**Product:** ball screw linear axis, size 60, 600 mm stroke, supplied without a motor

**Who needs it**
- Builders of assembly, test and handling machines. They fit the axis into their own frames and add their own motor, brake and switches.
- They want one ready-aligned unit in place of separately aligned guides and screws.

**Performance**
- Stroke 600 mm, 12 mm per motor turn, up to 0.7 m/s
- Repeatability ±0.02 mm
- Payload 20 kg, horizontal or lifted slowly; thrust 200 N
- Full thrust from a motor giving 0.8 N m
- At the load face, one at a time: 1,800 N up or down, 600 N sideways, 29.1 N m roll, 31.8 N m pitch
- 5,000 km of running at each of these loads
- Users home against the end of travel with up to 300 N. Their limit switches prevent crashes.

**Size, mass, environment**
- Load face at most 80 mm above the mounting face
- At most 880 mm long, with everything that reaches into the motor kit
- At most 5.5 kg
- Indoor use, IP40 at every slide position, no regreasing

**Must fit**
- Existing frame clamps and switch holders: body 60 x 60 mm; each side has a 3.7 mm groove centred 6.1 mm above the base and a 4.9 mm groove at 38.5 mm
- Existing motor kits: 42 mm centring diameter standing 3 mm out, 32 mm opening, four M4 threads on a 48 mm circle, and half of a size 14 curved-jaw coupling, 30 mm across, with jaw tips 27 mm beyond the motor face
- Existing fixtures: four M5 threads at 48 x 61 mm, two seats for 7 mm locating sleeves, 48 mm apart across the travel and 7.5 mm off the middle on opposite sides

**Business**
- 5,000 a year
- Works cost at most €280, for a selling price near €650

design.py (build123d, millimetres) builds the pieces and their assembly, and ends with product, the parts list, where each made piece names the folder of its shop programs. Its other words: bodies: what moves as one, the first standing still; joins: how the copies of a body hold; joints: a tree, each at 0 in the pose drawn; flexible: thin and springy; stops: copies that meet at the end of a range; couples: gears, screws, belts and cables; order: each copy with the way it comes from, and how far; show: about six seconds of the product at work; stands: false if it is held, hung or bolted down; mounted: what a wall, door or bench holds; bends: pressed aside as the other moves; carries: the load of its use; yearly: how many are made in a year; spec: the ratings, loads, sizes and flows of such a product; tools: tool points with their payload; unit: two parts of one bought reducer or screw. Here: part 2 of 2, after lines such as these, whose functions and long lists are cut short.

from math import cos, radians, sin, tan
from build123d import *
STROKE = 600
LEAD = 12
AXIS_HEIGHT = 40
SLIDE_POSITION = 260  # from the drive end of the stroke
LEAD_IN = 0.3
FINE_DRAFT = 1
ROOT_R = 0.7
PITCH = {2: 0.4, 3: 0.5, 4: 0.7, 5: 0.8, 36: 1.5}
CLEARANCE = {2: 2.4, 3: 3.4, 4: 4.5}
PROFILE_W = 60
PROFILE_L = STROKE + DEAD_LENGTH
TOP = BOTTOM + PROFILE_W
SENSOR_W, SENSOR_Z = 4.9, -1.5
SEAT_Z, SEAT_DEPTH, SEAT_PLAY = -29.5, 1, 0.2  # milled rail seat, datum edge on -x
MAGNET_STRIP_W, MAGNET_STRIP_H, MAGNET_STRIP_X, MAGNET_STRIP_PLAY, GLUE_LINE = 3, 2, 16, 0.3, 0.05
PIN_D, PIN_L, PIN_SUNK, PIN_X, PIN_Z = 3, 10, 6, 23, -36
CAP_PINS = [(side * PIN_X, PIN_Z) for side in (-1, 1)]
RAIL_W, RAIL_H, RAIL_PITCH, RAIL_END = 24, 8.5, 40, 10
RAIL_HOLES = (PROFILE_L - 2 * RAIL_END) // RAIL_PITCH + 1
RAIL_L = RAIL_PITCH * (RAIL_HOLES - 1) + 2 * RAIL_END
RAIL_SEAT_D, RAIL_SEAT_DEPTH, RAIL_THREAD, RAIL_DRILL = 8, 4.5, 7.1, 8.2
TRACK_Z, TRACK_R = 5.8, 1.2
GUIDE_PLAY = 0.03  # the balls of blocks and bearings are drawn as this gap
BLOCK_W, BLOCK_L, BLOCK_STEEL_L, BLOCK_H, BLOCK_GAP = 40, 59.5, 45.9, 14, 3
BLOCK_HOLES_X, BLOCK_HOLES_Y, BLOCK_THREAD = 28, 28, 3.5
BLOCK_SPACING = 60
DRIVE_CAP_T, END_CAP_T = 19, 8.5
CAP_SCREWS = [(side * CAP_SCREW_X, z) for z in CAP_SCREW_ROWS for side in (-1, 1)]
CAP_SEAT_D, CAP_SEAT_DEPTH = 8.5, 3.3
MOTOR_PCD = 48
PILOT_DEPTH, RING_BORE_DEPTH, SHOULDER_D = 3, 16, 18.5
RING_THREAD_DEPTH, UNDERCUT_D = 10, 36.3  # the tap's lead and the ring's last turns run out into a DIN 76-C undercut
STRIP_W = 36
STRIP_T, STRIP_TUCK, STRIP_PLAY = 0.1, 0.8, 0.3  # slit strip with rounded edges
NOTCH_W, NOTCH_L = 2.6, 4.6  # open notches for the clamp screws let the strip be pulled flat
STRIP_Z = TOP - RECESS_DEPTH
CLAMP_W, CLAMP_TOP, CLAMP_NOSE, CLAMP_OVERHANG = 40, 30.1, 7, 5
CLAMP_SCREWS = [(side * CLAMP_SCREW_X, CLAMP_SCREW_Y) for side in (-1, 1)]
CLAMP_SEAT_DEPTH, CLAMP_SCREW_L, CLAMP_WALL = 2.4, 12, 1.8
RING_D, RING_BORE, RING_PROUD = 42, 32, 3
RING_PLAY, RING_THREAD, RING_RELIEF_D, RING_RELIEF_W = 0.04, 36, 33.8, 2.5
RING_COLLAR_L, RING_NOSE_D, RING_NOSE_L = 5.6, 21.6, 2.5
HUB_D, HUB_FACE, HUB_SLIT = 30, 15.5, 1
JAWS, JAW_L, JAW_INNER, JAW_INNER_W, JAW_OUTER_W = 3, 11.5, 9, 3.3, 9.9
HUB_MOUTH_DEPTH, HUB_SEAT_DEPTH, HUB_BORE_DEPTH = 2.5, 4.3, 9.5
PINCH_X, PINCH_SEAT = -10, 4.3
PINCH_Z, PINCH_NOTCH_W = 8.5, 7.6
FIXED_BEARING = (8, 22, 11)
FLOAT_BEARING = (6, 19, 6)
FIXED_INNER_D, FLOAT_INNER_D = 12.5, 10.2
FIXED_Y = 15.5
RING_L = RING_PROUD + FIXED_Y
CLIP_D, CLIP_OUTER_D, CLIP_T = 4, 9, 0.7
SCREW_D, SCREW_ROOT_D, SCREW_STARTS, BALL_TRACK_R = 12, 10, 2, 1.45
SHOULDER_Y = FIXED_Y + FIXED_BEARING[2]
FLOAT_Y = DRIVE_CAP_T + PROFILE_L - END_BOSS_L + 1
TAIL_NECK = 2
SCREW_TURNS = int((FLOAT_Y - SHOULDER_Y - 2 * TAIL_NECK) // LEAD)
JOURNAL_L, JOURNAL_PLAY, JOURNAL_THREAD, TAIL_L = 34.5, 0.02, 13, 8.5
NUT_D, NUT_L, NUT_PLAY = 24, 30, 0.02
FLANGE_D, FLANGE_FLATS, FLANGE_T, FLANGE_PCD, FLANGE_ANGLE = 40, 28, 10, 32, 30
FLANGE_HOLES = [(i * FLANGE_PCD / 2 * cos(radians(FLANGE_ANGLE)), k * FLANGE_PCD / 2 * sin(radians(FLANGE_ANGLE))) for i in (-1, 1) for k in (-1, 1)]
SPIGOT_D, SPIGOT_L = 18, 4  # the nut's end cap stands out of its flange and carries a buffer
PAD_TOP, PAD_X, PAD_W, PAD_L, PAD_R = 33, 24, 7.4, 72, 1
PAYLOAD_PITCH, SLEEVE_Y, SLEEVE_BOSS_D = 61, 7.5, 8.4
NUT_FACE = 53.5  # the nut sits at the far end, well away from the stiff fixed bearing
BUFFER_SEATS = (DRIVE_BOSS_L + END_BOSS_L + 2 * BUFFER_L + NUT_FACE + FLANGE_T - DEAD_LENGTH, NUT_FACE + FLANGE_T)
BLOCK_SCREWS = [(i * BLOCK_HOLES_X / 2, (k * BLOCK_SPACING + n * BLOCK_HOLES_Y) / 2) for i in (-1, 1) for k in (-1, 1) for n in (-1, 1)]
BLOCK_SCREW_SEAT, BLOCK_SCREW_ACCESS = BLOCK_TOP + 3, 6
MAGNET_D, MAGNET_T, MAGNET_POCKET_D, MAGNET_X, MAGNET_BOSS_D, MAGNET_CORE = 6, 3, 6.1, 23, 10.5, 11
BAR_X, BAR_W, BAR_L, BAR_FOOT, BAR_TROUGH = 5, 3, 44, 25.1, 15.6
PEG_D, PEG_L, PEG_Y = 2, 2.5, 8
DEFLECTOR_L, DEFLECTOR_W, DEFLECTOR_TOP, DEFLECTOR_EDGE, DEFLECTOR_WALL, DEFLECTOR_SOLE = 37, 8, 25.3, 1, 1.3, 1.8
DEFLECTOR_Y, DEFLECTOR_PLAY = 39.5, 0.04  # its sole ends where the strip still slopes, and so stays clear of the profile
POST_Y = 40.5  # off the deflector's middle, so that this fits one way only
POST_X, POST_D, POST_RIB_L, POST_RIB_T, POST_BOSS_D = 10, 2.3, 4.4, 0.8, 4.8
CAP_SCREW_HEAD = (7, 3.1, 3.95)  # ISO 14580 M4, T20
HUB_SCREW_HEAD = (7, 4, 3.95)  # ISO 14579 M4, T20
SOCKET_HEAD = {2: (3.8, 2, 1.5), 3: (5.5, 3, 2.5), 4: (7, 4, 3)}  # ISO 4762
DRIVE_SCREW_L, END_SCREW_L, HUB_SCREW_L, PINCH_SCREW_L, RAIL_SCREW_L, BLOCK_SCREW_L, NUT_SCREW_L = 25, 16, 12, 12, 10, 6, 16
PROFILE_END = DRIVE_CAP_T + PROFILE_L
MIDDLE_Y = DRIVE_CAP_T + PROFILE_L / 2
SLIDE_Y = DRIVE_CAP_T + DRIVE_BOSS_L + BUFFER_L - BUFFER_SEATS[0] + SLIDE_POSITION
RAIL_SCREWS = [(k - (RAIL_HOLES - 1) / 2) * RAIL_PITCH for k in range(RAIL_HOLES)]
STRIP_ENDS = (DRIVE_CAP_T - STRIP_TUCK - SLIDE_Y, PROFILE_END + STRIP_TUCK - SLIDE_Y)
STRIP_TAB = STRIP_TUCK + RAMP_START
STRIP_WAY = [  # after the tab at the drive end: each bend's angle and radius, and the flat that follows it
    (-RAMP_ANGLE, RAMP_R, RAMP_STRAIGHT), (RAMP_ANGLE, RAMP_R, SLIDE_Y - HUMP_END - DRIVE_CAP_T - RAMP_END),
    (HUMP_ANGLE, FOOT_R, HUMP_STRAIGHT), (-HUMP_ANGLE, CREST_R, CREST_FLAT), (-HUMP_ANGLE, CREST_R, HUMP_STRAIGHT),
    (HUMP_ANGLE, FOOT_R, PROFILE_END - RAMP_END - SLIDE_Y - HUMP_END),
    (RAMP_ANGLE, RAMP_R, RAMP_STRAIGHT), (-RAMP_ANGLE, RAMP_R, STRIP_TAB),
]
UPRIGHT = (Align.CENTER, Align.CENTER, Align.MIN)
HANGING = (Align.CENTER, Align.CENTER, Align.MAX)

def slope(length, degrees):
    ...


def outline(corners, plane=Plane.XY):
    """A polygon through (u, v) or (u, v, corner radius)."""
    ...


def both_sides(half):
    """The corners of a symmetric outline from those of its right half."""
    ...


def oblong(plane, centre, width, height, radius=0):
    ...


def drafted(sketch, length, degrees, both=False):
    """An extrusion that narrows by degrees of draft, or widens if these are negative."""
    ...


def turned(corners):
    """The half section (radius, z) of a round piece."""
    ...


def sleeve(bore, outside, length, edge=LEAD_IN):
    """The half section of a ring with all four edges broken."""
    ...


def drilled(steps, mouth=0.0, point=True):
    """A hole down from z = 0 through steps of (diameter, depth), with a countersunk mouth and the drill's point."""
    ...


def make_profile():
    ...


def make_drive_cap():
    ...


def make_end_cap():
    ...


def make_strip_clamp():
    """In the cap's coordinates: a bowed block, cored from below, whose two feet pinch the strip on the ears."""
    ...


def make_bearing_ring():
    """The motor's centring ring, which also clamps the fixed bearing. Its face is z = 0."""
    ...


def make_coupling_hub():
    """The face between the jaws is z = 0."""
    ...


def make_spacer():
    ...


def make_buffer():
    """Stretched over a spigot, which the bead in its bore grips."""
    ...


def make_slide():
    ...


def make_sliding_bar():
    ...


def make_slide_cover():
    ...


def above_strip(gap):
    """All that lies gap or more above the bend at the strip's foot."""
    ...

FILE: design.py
def make_deflector():
    """In the slide's coordinates: the shoe that lays the strip back down. Its sole has the radius of that bend."""
    top, depth = Plane.XY.offset(DEFLECTOR_TOP), STRIP_Z - DEFLECTOR_TOP
    bosses = [(side * POST_X, POST_Y, DEFLECTOR_TOP) for side in (-1, 1)]
    with BuildPart() as pocket:
        add(drafted(oblong(top, (0, DEFLECTOR_Y), DEFLECTOR_L - 2 * DEFLECTOR_WALL, DEFLECTOR_W - 2 * DEFLECTOR_WALL, ROOT_R), depth, FINE_DRAFT))
        add(above_strip(DEFLECTOR_SOLE), mode=Mode.INTERSECT)
        with Locations(bosses):
            Cone(POST_BOSS_D / 2 + slope(-depth, FINE_DRAFT), POST_BOSS_D / 2, -depth, align=HANGING, mode=Mode.SUBTRACT)
    with BuildPart() as shoe:
        add(drafted(oblong(top, (0, DEFLECTOR_Y), DEFLECTOR_L, DEFLECTOR_W), depth, FINE_DRAFT))
        add(above_strip(DEFLECTOR_PLAY), mode=Mode.INTERSECT)
        fillet(shoe.edges().filter_by(Axis.X).sort_by(Axis.Z)[:2], DEFLECTOR_EDGE)
        add(pocket.part, mode=Mode.SUBTRACT)
        with Locations(bosses):
            add(drilled([(PEG_D, PEG_L + LEAD_IN)], mouth=LEAD_IN, point=False), mode=Mode.SUBTRACT)
    return shoe.part


def make_cover_strip():
    """The strip as it lies, lifted through the slide. The slide's middle is y = 0."""
    with BuildPart() as strip:
        with BuildSketch(Plane.YZ):
            with BuildLine():
                for lift in (0, STRIP_T):
                    flat = Line((STRIP_ENDS[0], TOP + lift), (STRIP_ENDS[0] + STRIP_TAB, TOP + lift))
                    for angle, radius, length in STRIP_WAY:
                        bend = JernArc(flat @ 1, flat % 1, radius + (STRIP_T - lift if angle > 0 else lift), angle)
                        flat = Line(bend @ 1, bend @ 1 + (bend % 1) * length)
                for y in STRIP_ENDS:
                    Line((y, TOP), (y, TOP + STRIP_T))
            make_face()
        extrude(amount=STRIP_W / 2, both=True)
        with BuildSketch(Plane.XY.offset(TOP)):
            with Locations([(x, y) for x, _ in CLAMP_SCREWS for y in STRIP_ENDS]):
                SlotOverall(2 * NOTCH_L, NOTCH_W, rotation=90)
        extrude(amount=1, both=True, mode=Mode.SUBTRACT)
    return strip.part


def make_magnetic_strip():
    with BuildPart() as strip:
        Box(MAGNET_STRIP_W, PROFILE_L - 1, MAGNET_STRIP_H, align=UPRIGHT)
    return strip.part


def make_ball_screw():
    """The shoulder at the fixed bearing is z = 0."""
    span, journal, tail = FLOAT_Y - SHOULDER_Y, FIXED_BEARING[0] / 2, FLOAT_BEARING[0] / 2
    neck, root = span - SCREW_TURNS * LEAD - TAIL_NECK, SCREW_ROOT_D / 2
    with BuildSketch() as section:
        Circle(SCREW_D / 2)
        with PolarLocations(root + BALL_TRACK_R, SCREW_STARTS):
            Circle(BALL_TRACK_R, mode=Mode.SUBTRACT)
    turn = Solid.extrude_linear_with_rotation(section.face(), (0, 0, 0), (0, 0, LEAD), 360)
    seat, free, clip = -FIXED_BEARING[2], journal - JOURNAL_PLAY / 2, span + FLOAT_BEARING[2]
    with BuildPart() as shaft:
        turns = [Pos(0, 0, neck + k * LEAD) * turn for k in range(SCREW_TURNS)]
        add(turns[0].fuse(*turns[1:], glue=True), clean=False)
        revolve(turned([(0, neck), (root - 0.1, neck), (root - 0.1, 0), (journal, 0), (journal, seat), (free, seat), (free, LEAD_IN - JOURNAL_L),
                        (free - LEAD_IN, -JOURNAL_L), (4 / 2, -JOURNAL_L), (4 / 2, JOURNAL_THREAD - JOURNAL_L), (0, JOURNAL_THREAD - JOURNAL_L)]), Axis.Z, clean=False)
        revolve(turned([(0, span - TAIL_NECK), (root - 0.1, span - TAIL_NECK), (root - 0.1, span), (tail, span), (tail, clip), (CLIP_D / 2, clip),
                        (CLIP_D / 2, clip + CLIP_T + 0.05), (tail, clip + CLIP_T + 0.05), (tail, span + TAIL_L - LEAD_IN),
                        (tail - LEAD_IN, span + TAIL_L), (0, span + TAIL_L)]), Axis.Z, clean=False)
    return shaft.part


def make_ball_nut():
    """The flange's seat is z = 0 and the body points to -z."""
    body, bore = (NUT_D - NUT_PLAY) / 2, SCREW_D / 2 + 0.1
    with BuildPart() as nut:
        with BuildSketch():
            Circle(FLANGE_D / 2)
            Rectangle(FLANGE_D, FLANGE_FLATS, mode=Mode.INTERSECT)
            with Locations(FLANGE_HOLES):
                Circle(CLEARANCE[4] / 2, mode=Mode.SUBTRACT)
        extrude(amount=FLANGE_T)
        tip = FLANGE_T + SPIGOT_L
        revolve(turned([(0, -NUT_L), (body - 0.5, -NUT_L), (body, 0.5 - NUT_L), (body, FLANGE_T), (SPIGOT_D / 2, FLANGE_T),
                        (SPIGOT_D / 2, tip - LEAD_IN), (SPIGOT_D / 2 - LEAD_IN, tip), (0, tip)]), Axis.Z)
        Cylinder(bore, 4 * NUT_L, mode=Mode.SUBTRACT)
    return nut.part


def rail_section(play=0.0):
    with BuildSketch(Plane.XZ) as section:
        add(outline(both_sides([(RAIL_W / 2 - LEAD_IN + play, 0), (RAIL_W / 2 + play, LEAD_IN), (RAIL_W / 2 + play, RAIL_H + play, 0.4)])))
        with Locations((-RAIL_W / 2, TRACK_Z), (RAIL_W / 2, TRACK_Z)):
            Circle(TRACK_R - play, mode=Mode.SUBTRACT)
    return section.sketch


def make_guide_rail():
    with BuildPart() as rail:
        # the ends are bevelled for the blocks to run on
        Box(RAIL_W, RAIL_L, RAIL_H, align=UPRIGHT)
        chamfer(rail.edges().filter_by(Axis.Y, reverse=True), 2 * LEAD_IN)
        extrude(rail_section(), RAIL_L, both=True, mode=Mode.INTERSECT)
        with Locations([(0, y, RAIL_H) for y in RAIL_SCREWS]):
            CounterBoreHole(CLEARANCE[4] / 2, RAIL_SEAT_D / 2, RAIL_SEAT_DEPTH, RAIL_H)
    return rail.part


def make_guide_block():
    """A steel body between two ball returns. The rail's underside is z = 0."""
    with BuildPart() as block:
        with Locations((0, 0, BLOCK_GAP)):
            Box(BLOCK_W, BLOCK_STEEL_L, BLOCK_H - BLOCK_GAP, align=UPRIGHT)
            chamfer(block.edges().filter_by(Axis.Y), LEAD_IN)
        extrude(outline(both_sides([(BLOCK_W / 2 - 0.4, BLOCK_GAP + 0.2, 0.8), (BLOCK_W / 2 - 0.4, BLOCK_H - 0.4, 0.8)]), Plane.XZ), BLOCK_L / 2, both=True)
        extrude(rail_section(GUIDE_PLAY), BLOCK_L, both=True, mode=Mode.SUBTRACT)
        with Locations((0, 0, BLOCK_H)):
            with GridLocations(BLOCK_HOLES_X, BLOCK_HOLES_Y, 2, 2):
                Hole(3 / 2, BLOCK_THREAD)
    return block.part


def inner_ring(size, outside):
    with BuildPart() as ring:
        revolve(sleeve(size[0], outside, size[2], 0.15), Axis.Z)
    return ring.part


def outer_ring(size, inside):
    """With its balls and seals, which lie just under the faces."""
    r, width, seal, land = size[1] / 2, size[2], inside / 2 + GUIDE_PLAY, size[1] / 2 - 1.8
    half = [(seal, 0.3), (land, 0.3), (land, 0), (r - LEAD_IN, 0), (r, LEAD_IN)]
    with BuildPart() as ring:
        revolve(turned([*half, *[(u, width - v) for u, v in reversed(half)]]), Axis.Z)
    return ring.part


def make_fixed_bearing_inner():
    return inner_ring(FIXED_BEARING, FIXED_INNER_D)


def make_fixed_bearing_outer():
    return outer_ring(FIXED_BEARING, FIXED_INNER_D)


def make_floating_bearing_inner():
    return inner_ring(FLOAT_BEARING, FLOAT_INNER_D)


def make_floating_bearing_outer():
    return outer_ring(FLOAT_BEARING, FLOAT_INNER_D)


def make_clip():
    with BuildPart() as clip:
        with BuildSketch():
            Circle(CLIP_OUTER_D / 2)
            Circle(CLIP_D / 2, mode=Mode.SUBTRACT)
            Rectangle(CLIP_OUTER_D, 0.84 * CLIP_D, align=(Align.MIN, Align.CENTER), mode=Mode.SUBTRACT)
        extrude(amount=CLIP_T)
    return clip.part


def make_cap_dowel():
    with BuildPart() as dowel:
        Cylinder(PIN_D / 2, PIN_L, align=UPRIGHT)
        chamfer(dowel.edges().filter_by(GeomType.CIRCLE), LEAD_IN)
    return dowel.part


def make_magnet():
    with BuildPart() as magnet:
        Cylinder(MAGNET_D / 2, MAGNET_T, align=UPRIGHT)
        chamfer(magnet.edges().filter_by(GeomType.CIRCLE), 0.15)
    return magnet.part


def screw_blank(size, length, head_d, head_h):
    """The face that bears is z = 0 and the shank points to -z."""
    tip = 0.12 * size
    with BuildPart() as blank:
        revolve(turned([(0, -length), (size / 2 - tip, -length), (size / 2, tip - length), (size / 2, 0), (head_d / 2, 0), (head_d / 2, head_h, 0.4), (0, head_h)]), Axis.Z)
    return blank.part


def six_lobe_screw(size, length, head):
    head_d, head_h, points = head
    with BuildPart() as recess:
        with BuildSketch(Plane.XY.offset(head_h)) as star:
            Circle(points / 2)
            with PolarLocations(0.55 * points, 6):
                Circle(0.19 * points, mode=Mode.SUBTRACT)
            fillet([v for v in star.vertices() if abs(v.X) > 0.01], 0.06 * points)
        extrude(amount=-head_h)
        with Locations((0, 0, head_h)):
            add(drilled([(points + 0.2, 0.4 * head_h)]), mode=Mode.INTERSECT)
    with BuildPart() as screw:
        add(screw_blank(size, length, head_d, head_h))
        add(recess.part, mode=Mode.SUBTRACT)
    return screw.part


def socket_screw(size, length):
    head_d, head_h, key = SOCKET_HEAD[size]
    with BuildPart() as screw:
        add(screw_blank(size, length, head_d, head_h))
        with BuildSketch(Plane.XY.offset(head_h)):
            RegularPolygon(key / 2, 6, major_radius=False)
        extrude(amount=-0.55 * head_h, mode=Mode.SUBTRACT)
    return screw.part


def make_drive_cap_screw():
    return six_lobe_screw(4, DRIVE_SCREW_L, CAP_SCREW_HEAD)


def make_end_cap_screw():
    return six_lobe_screw(4, END_SCREW_L, CAP_SCREW_HEAD)


def make_hub_screw():
    return six_lobe_screw(4, HUB_SCREW_L, HUB_SCREW_HEAD)


def make_pinch_screw():
    return socket_screw(4, PINCH_SCREW_L)


def make_rail_screw():
    return socket_screw(4, RAIL_SCREW_L)


def make_block_screw():
    return socket_screw(3, BLOCK_SCREW_L)


def make_nut_screw():
    return socket_screw(4, NUT_SCREW_L)


def make_clamp_screw():
    return socket_screw(2, CLAMP_SCREW_L)


def toward_motor(y, x=0, z=0):
    """Places a round piece with its z toward the motor."""
    return Location((x, y, z + AXIS_HEIGHT), (90, 0, 0))


def toward_end(y, x=0, z=0):
    """Places a round piece with its z toward the end cap."""
    return Location((x, y, z + AXIS_HEIGHT), (-90, 0, 0))


if __name__ == "__main__":
    middle = Location((0, MIDDLE_Y, AXIS_HEIGHT))
    carriage = Location((0, SLIDE_Y, AXIS_HEIGHT))
    cap_seats = [Location((0, DRIVE_CAP_T, AXIS_HEIGHT)), Location((0, PROFILE_END, AXIS_HEIGHT), (0, 0, 180))]
    hub_face = toward_motor(-HUB_FACE)
    nut_seat = SLIDE_Y + NUT_FACE

    magnetic_strip, rail_screw, guide_block, block_screw = make_magnetic_strip(), make_rail_screw(), make_guide_block(), make_block_screw()
    drive_cap_screw, end_cap_screw, nut_screw, clamp_screw = make_drive_cap_screw(), make_end_cap_screw(), make_nut_screw(), make_clamp_screw()
    strip_clamp, sliding_bar, deflector, buffer, magnet = make_strip_clamp(), make_sliding_bar(), make_deflector(), make_buffer(), make_magnet()
    cap_dowel = make_cap_dowel()

    assembly = Compound(children=[
        middle * make_profile(),  # Profile-1
        *[middle * Pos(side * MAGNET_STRIP_X, 0, STRIP_Z - MAGNET_STRIP_H - MAGNET_STRIP_PLAY + GLUE_LINE) * magnetic_strip for side in (-1, 1)],  # Magnetic strip
        middle * Pos(0, 0, SEAT_Z) * make_guide_rail(),  # Guide rail-1
        *[middle * Pos(0, y, SEAT_Z + RAIL_H - RAIL_SEAT_DEPTH) * rail_screw for y in RAIL_SCREWS],  # Rail screw
        *[seat * Location((x, PIN_SUNK, z), (90, 0, 0)) * cap_dowel for seat in cap_seats for x, z in CAP_PINS],  # Cap dowel
        cap_seats[0] * make_drive_cap(),  # Drive cap-1
        *[toward_motor(CAP_SEAT_DEPTH, x, z) * drive_cap_screw for x, z in CAP_SCREWS],  # Drive cap screw
        cap_seats[1] * make_end_cap(),  # End cap-1
        *[toward_end(PROFILE_END + END_CAP_T - CAP_SEAT_DEPTH, x, z) * end_cap_screw for x, z in CAP_SCREWS],  # End cap screw
        toward_motor(-RING_PROUD) * make_bearing_ring(),  # Bearing ring-1
        toward_end(FIXED_Y) * make_fixed_bearing_outer(),  # Fixed bearing outer-1
        toward_end(FIXED_Y) * make_fixed_bearing_inner(),  # Fixed bearing inner-1
        toward_end(FLOAT_Y) * make_floating_bearing_outer(),  # Floating bearing outer-1
        toward_end(FLOAT_Y) * make_floating_bearing_inner(),  # Floating bearing inner-1
        toward_end(FLOAT_Y + FLOAT_BEARING[2]) * make_clip(),  # Clip-1
        toward_end(SHOULDER_Y) * make_ball_screw(),  # Ball screw-1
        toward_motor(FIXED_Y) * make_spacer(),  # Spacer-1
        hub_face * make_coupling_hub(),  # Coupling hub-1
        hub_face * Pos(0, 0, -HUB_SEAT_DEPTH) * make_hub_screw(),  # Hub screw-1
        hub_face * Location((PINCH_X, PINCH_SEAT, -PINCH_Z), (-90, 0, 0)) * make_pinch_screw(),  # Pinch screw-1
        carriage * make_slide(),  # Slide-1
        *[carriage * Pos(0, side * BLOCK_SPACING / 2, SEAT_Z) * guide_block for side in (-1, 1)],  # Guide block
        *[carriage * Pos(x, y, BLOCK_SCREW_SEAT) * block_screw for x, y in BLOCK_SCREWS],  # Block screw
        toward_end(nut_seat) * make_ball_nut(),  # Ball nut-1
        *[toward_end(nut_seat + FLANGE_T, x, z) * nut_screw for x, z in FLANGE_HOLES],  # Nut screw
        toward_motor(SLIDE_Y + BUFFER_SEATS[0]) * buffer,  # Buffer-1
        toward_end(SLIDE_Y + BUFFER_SEATS[1]) * buffer,  # Buffer-2
        *[carriage * Location((side * (MAGNET_X - MAGNET_T), 0, SENSOR_Z), (0, side * 90, 0)) * magnet for side in (-1, 1)],  # Switching magnet
        *[carriage * Pos(side * BAR_X, 0, 0) * sliding_bar for side in (-1, 1)],  # Sliding bar
        carriage * make_slide_cover(),  # Slide cover-1
        *[carriage * Rot(0, 0, turn) * deflector for turn in (180, 0)],  # Deflector
        carriage * make_cover_strip(),  # Cover strip-1
        *[seat * strip_clamp for seat in cap_seats],  # Strip clamp
        *[seat * Pos(x, y, CLAMP_TOP - CLAMP_SEAT_DEPTH) * clamp_screw for seat in cap_seats for x, y in CLAMP_SCREWS],  # Clamp screw
    ])


def copies(name, count):
    return [f"{name}-{k + 1}" for k in range(count)]


def male(size, start, end):
    return {"male": True, "d": size, "pitch": PITCH[size], "from": [0, 0, start], "to": [0, 0, end]}


def female(size, start, end):
    return {"male": False, "d": size, "pitch": PITCH[size], "from": list(start), "to": list(end)}


def put(names, way=None, travel=40):
    return {"put": names, "from": way, "travel": travel} if way else {"put": names}


UP, DOWN, MOTOR_SIDE, FAR_SIDE = [0, 0, 1], [0, 0, -1], [0, -1, 0], [0, 1, 0]
BALL_SCREW = "rolled ball screw 12 x 12 with flanged nut and finished ends"
FIXED_UNIT = "double-row angular contact ball bearing 30/8-2RS, 8 x 22 x 11"
CAP_PAINT = "#b2b2b2 paint"
ROLL_MOMENT, PITCH_MOMENT = 29100, 31800  # N mm

# The axis has no electrics: motor, brake, encoder and proximity switches are the user's and mount outside it.
product = {
    "name": "Ball screw linear axis, size 60, 600 mm stroke",
    "yearly": 5000,
    "pieces": {
        "Profile": {"folder": "profile", "material": "aluminium 6063-T6", "finish": "anodised aluminium"},
        "Drive cap": {"folder": "drive_cap", "material": "aluminium A380", "finish": CAP_PAINT,
                      "threads": [female(RING_THREAD, (0, PILOT_DEPTH - DRIVE_CAP_T, 0), (0, RING_THREAD_DEPTH - DRIVE_CAP_T, 0))]},
        "End cap": {"folder": "end_cap", "material": "aluminium A380", "finish": CAP_PAINT},
        "Bearing ring": {"folder": "bearing_ring", "material": "aluminium 6061-T6", "finish": "#b4b4b4 anodised aluminium",
                         "threads": [male(RING_THREAD, -RING_COLLAR_L - RING_RELIEF_W, RING_NOSE_L - RING_L)]},
        "Coupling hub": {"folder": "coupling_hub", "material": "aluminium 6061-T6", "finish": "#b4b4b4 aluminium"},
        "Spacer": {"folder": "spacer", "material": "free-cutting steel 11SMnPb30", "finish": "blackened steel"},
        "Slide": {"folder": "slide", "material": "aluminium A380", "finish": "aluminium"},
        "Slide cover": {"folder": "slide_cover", "material": "PA6-GF30", "finish": "#dcdcdc plastic"},
        "Deflector": {"folder": "deflector", "material": "acetal (POM)", "finish": "black plastic"},
        "Sliding bar": {"folder": "sliding_bar", "material": "acetal (POM)", "finish": "black plastic"},
        "Cover strip": {"folder": "cover_strip", "material": "stainless spring steel 301", "finish": "stainless steel", "flexible": True},  # rolled hard, which makes it magnetic
        "Strip clamp": {"folder": "strip_clamp", "material": "zinc", "finish": CAP_PAINT},

        "Buffer": {"folder": "buffer", "material": "rubber NBR", "finish": "black rubber"},  # 90 Shore A
        "Ball screw": {"bought": BALL_SCREW, "material": "steel", "finish": "steel", "grams": 595,
                       "threads": [female(4, (0, 0, -JOURNAL_L), (0, 0, JOURNAL_THREAD - JOURNAL_L))]},
        "Ball nut": {"bought": BALL_SCREW, "material": "steel", "finish": "steel", "grams": 150},
        "Guide rail": {"bought": f"linear guide rail SRS12W, {RAIL_L} long", "material": "steel", "finish": "steel", "grams": 1125},
        "Guide block": {"bought": "recirculating ball guide block SRS12WN, long, caged balls", "material": "steel", "finish": "steel", "grams": 91,
                        "threads": [female(3, (i * BLOCK_HOLES_X / 2, k * BLOCK_HOLES_Y / 2, BLOCK_H), (i * BLOCK_HOLES_X / 2, k * BLOCK_HOLES_Y / 2, BLOCK_H - BLOCK_THREAD))
                                    for i in (-1, 1) for k in (-1, 1)]},
        "Fixed bearing outer": {"bought": FIXED_UNIT, "material": "steel", "finish": "steel", "grams": 14},
        "Fixed bearing inner": {"bought": FIXED_UNIT, "material": "steel", "finish": "steel", "grams": 6},
        "Floating bearing outer": {"bought": "BEARING 626"},
        "Floating bearing inner": {"bought": "BEARING 626"},
        "Cap dowel": {"bought": f"ISO2338 {PIN_D}x{PIN_L}"},
        "Clip": {"bought": f"DIN6799 {CLIP_D}"},
        "Magnetic strip": {"bought": "flexible ferrite magnetic strip 3 x 2, cut to length", "material": "rubber-bonded ferrite", "finish": "#3a3330 plastic", "grams": 16},
        "Switching magnet": {"bought": f"MAGNET {MAGNET_D}x{MAGNET_T}"},
        "Drive cap screw": {"bought": f"ISO 14580 six-lobe cheese head screw M4x{DRIVE_SCREW_L}", "material": "steel", "finish": "zinc steel", "grams": 3.2, "threads": [male(4, 0, -DRIVE_SCREW_L)]},
        "End cap screw": {"bought": f"ISO 14580 six-lobe cheese head screw M4x{END_SCREW_L}", "material": "steel", "finish": "zinc steel", "grams": 2.3, "threads": [male(4, 0, -END_SCREW_L)]},
        "Hub screw": {"bought": f"ISO 14579 six-lobe socket head screw M4x{HUB_SCREW_L}", "material": "steel", "finish": "zinc steel", "grams": 2.1, "threads": [male(4, 0, -HUB_SCREW_L)]},
        "Pinch screw": {"bought": f"ISO4762 M4x{PINCH_SCREW_L}"},
        "Rail screw": {"bought": f"ISO4762 M4x{RAIL_SCREW_L}"},
        "Block screw": {"bought": f"ISO4762 M3x{BLOCK_SCREW_L}"},
        "Nut screw": {"bought": f"ISO4762 M4x{NUT_SCREW_L}"},
        "Clamp screw": {"bought": f"ISO4762 M2x{CLAMP_SCREW_L}"},
    },
    "bodies": {
        "frame": ["Profile-1"],
        "screw": ["Ball screw-1", "Fixed bearing inner-1", "Floating bearing inner-1", "Clip-1", "Spacer-1", "Coupling hub-1", "Hub screw-1", "Pinch screw-1"],
        "slide": ["Slide-1", "Slide cover-1", "Ball nut-1", *copies("Guide block", 2), *copies("Block screw", 8), *copies("Nut screw", 4),
                  *copies("Buffer", 2), *copies("Switching magnet", 2), *copies("Sliding bar", 2), *copies("Deflector", 2)],
    },
    # the bearing ring and the screws in hub, nut, blocks and rail are also set with thread locker, which isn't drawn
    "joins": [
        *[[strip, "Profile-1", "glue"] for strip in copies("Magnetic strip", 2)],
        *[[magnet, "Slide-1", "glue"] for magnet in copies("Switching magnet", 2)],
        *[[bar, "Slide-1", "press"] for bar in copies("Sliding bar", 2)],
        *[[shoe, "Slide cover-1", "press"] for shoe in copies("Deflector", 2)],
        ["Slide cover-1", "Slide-1", "snap"],
        *[[dowel, "Profile-1", "press"] for dowel in copies("Cap dowel", 4)],
        ["Buffer-1", "Slide-1", "press"],
        ["Buffer-2", "Ball nut-1", "press"],
        ["Coupling hub-1", "Ball screw-1", "clamp"],
        ["Floating bearing inner-1", "Ball screw-1", "press"],  # the journal is ground to k5 and drawn at its nominal size
    ],
    "joints": [
        {"name": "travel", "type": "slide", "on": "frame", "moves": "slide", "at": [0, SLIDE_Y, AXIS_HEIGHT + SEAT_Z + TRACK_Z], "axis": FAR_SIDE,
         "range": [-SLIDE_POSITION, STROKE - SLIDE_POSITION]},
        {"name": "screw", "type": "hinge", "on": "frame", "moves": "screw", "at": [0, SHOULDER_Y, AXIS_HEIGHT], "axis": MOTOR_SIDE,
         "range": [-SLIDE_POSITION * 360 / LEAD, (STROKE - SLIDE_POSITION) * 360 / LEAD]},
    ],
    "couples": [{"follows": "travel", "drive": "screw", "ratio": LEAD / 360, "between": ["Ball nut-1", "Ball screw-1"], "starts": SCREW_STARTS, "unit": True}],
    "stops": [
        {"joint": "travel", "at": -SLIDE_POSITION, "between": ["Buffer-1", "Drive cap-1"]},
        {"joint": "travel", "at": STROKE - SLIDE_POSITION, "between": ["Buffer-2", "End cap-1"]},
    ],
    # The strip stands still and touches only bars and deflectors, so its crest runs along inside the slide.
    "bends": [["Cover strip-1", other] for other in ["Slide-1", "Slide cover-1", *copies("Sliding bar", 2), *copies("Deflector", 2)]],
    "tools": [{"on": "Slide-1", "at": [0, SLIDE_Y, AXIS_HEIGHT + PAD_TOP], "payload_kg": 20}],
    "carries": [{"on": ["Slide-1"], "newtons": 1800}],
    "order": [
        put(["Profile-1"]),
        put(copies("Cap dowel", 4)[:2], MOTOR_SIDE, 10),
        put(copies("Cap dowel", 4)[2:], FAR_SIDE, 10),
        put(copies("Magnetic strip", 2), UP, 10),
        put(["Guide rail-1"], UP, 60),
        put(copies("Rail screw", RAIL_HOLES), UP, 60),
        {"group": "carriage", "steps": [
            put(["Slide-1"]),
            put(copies("Guide block", 2), DOWN, 20),  # held against the datum shoulder while their screws are tightened
            put(copies("Block screw", 8), UP, 55),
            put(["Switching magnet-1"], [-1, 0, 0], 20),
            put(["Switching magnet-2"], [1, 0, 0], 20),
            put(copies("Sliding bar", 2), UP, 15),
            put(["Ball screw-1", "Ball nut-1"], FAR_SIDE, PROFILE_L),
            put(copies("Nut screw", 4), FAR_SIDE, PROFILE_END - SLIDE_Y),
            put(["Buffer-1"], MOTOR_SIDE, SLIDE_Y),
            put(["Buffer-2"], FAR_SIDE, PROFILE_END - SLIDE_Y),
            put(["Floating bearing inner-1", "Floating bearing outer-1"], FAR_SIDE, 15),
            put(["Clip-1"], [-1, 0, 0], 15),
        ]},
        put(["@carriage"], MOTOR_SIDE, PROFILE_L + 20),
        {"group": "drive end", "steps": [
            put(["Drive cap-1"]),
            put(["Fixed bearing outer-1", "Fixed bearing inner-1"], MOTOR_SIDE, 30),
            put(["Bearing ring-1"], MOTOR_SIDE, 20),
        ]},
        put(["@drive end"], MOTOR_SIDE, 45),
        put(copies("Drive cap screw", 4), MOTOR_SIDE),
        put(["Spacer-1"], MOTOR_SIDE, 30),
        put(["Coupling hub-1"], MOTOR_SIDE, 20),
        put(["Hub screw-1"], MOTOR_SIDE, 30),
        put(["Pinch screw-1"], UP, 45),
        put(["End cap-1"], FAR_SIDE, 20),
        put(copies("End cap screw", 4), FAR_SIDE, 25),
        put(["Cover strip-1"], UP, 20),  # it goes on flat, and the cover bends it to this shape
        {"group": "cover", "steps": [put(["Slide cover-1"]), put(copies("Deflector", 2), DOWN, 15)]},
        put(["@cover"], UP, 20),
        put(copies("Strip clamp", 2), UP, 15),
        put(copies("Clamp screw", 4), UP, 20),
    ],
    "show": [
        {"move": {"screw": (STROKE - SLIDE_POSITION) * 360 / LEAD}, "seconds": 1.8},
        {"move": {"screw": -SLIDE_POSITION * 360 / LEAD}, "seconds": 2.8},
        {"move": {"screw": 0}, "seconds": 1.4},
    ],
    "spec": {
        "grams": 4750,
        "size": [HUB_FACE + JAW_L + PROFILE_END + END_CAP_T, PROFILE_W, AXIS_HEIGHT + PAD_TOP],
        "ip": 40,
        "mates": [["Drive cap-1", f"PCD {MOTOR_PCD}"]],
        # no motor is supplied: rated is the least torque that the user's motor has to give
        "work": [{"drive": "screw", "by": "motor", "out": "travel", "travel": STROKE, "newtons": 220, "rated": 720}],
        "loads": [
            {"on": "Slide-1", "newtons": 600, "way": [1, 0, 0], "at": [0, SLIDE_Y, AXIS_HEIGHT + PAD_TOP]},
            {"on": "Slide-1", "newtons": 1800, "way": UP, "at": [0, SLIDE_Y, AXIS_HEIGHT + PAD_TOP]},
            # the rated roll and pitch moments, each as one force at the edge of the pads
            {"on": "Slide-1", "newtons": round(ROLL_MOMENT / PAD_X), "way": DOWN, "at": [PAD_X, SLIDE_Y, AXIS_HEIGHT + PAD_TOP]},
            {"on": "Slide-1", "newtons": round(PITCH_MOMENT / (PAYLOAD_PITCH / 2)), "way": DOWN, "at": [0, SLIDE_Y + PAYLOAD_PITCH / 2, AXIS_HEIGHT + PAD_TOP]},
            {"joint": "travel", "newtons": 220},
            {"joint": "screw", "newton_metres": 0.72},
        ],
    },
    "stands": False,
    "mounted": ["Profile-1"],
}
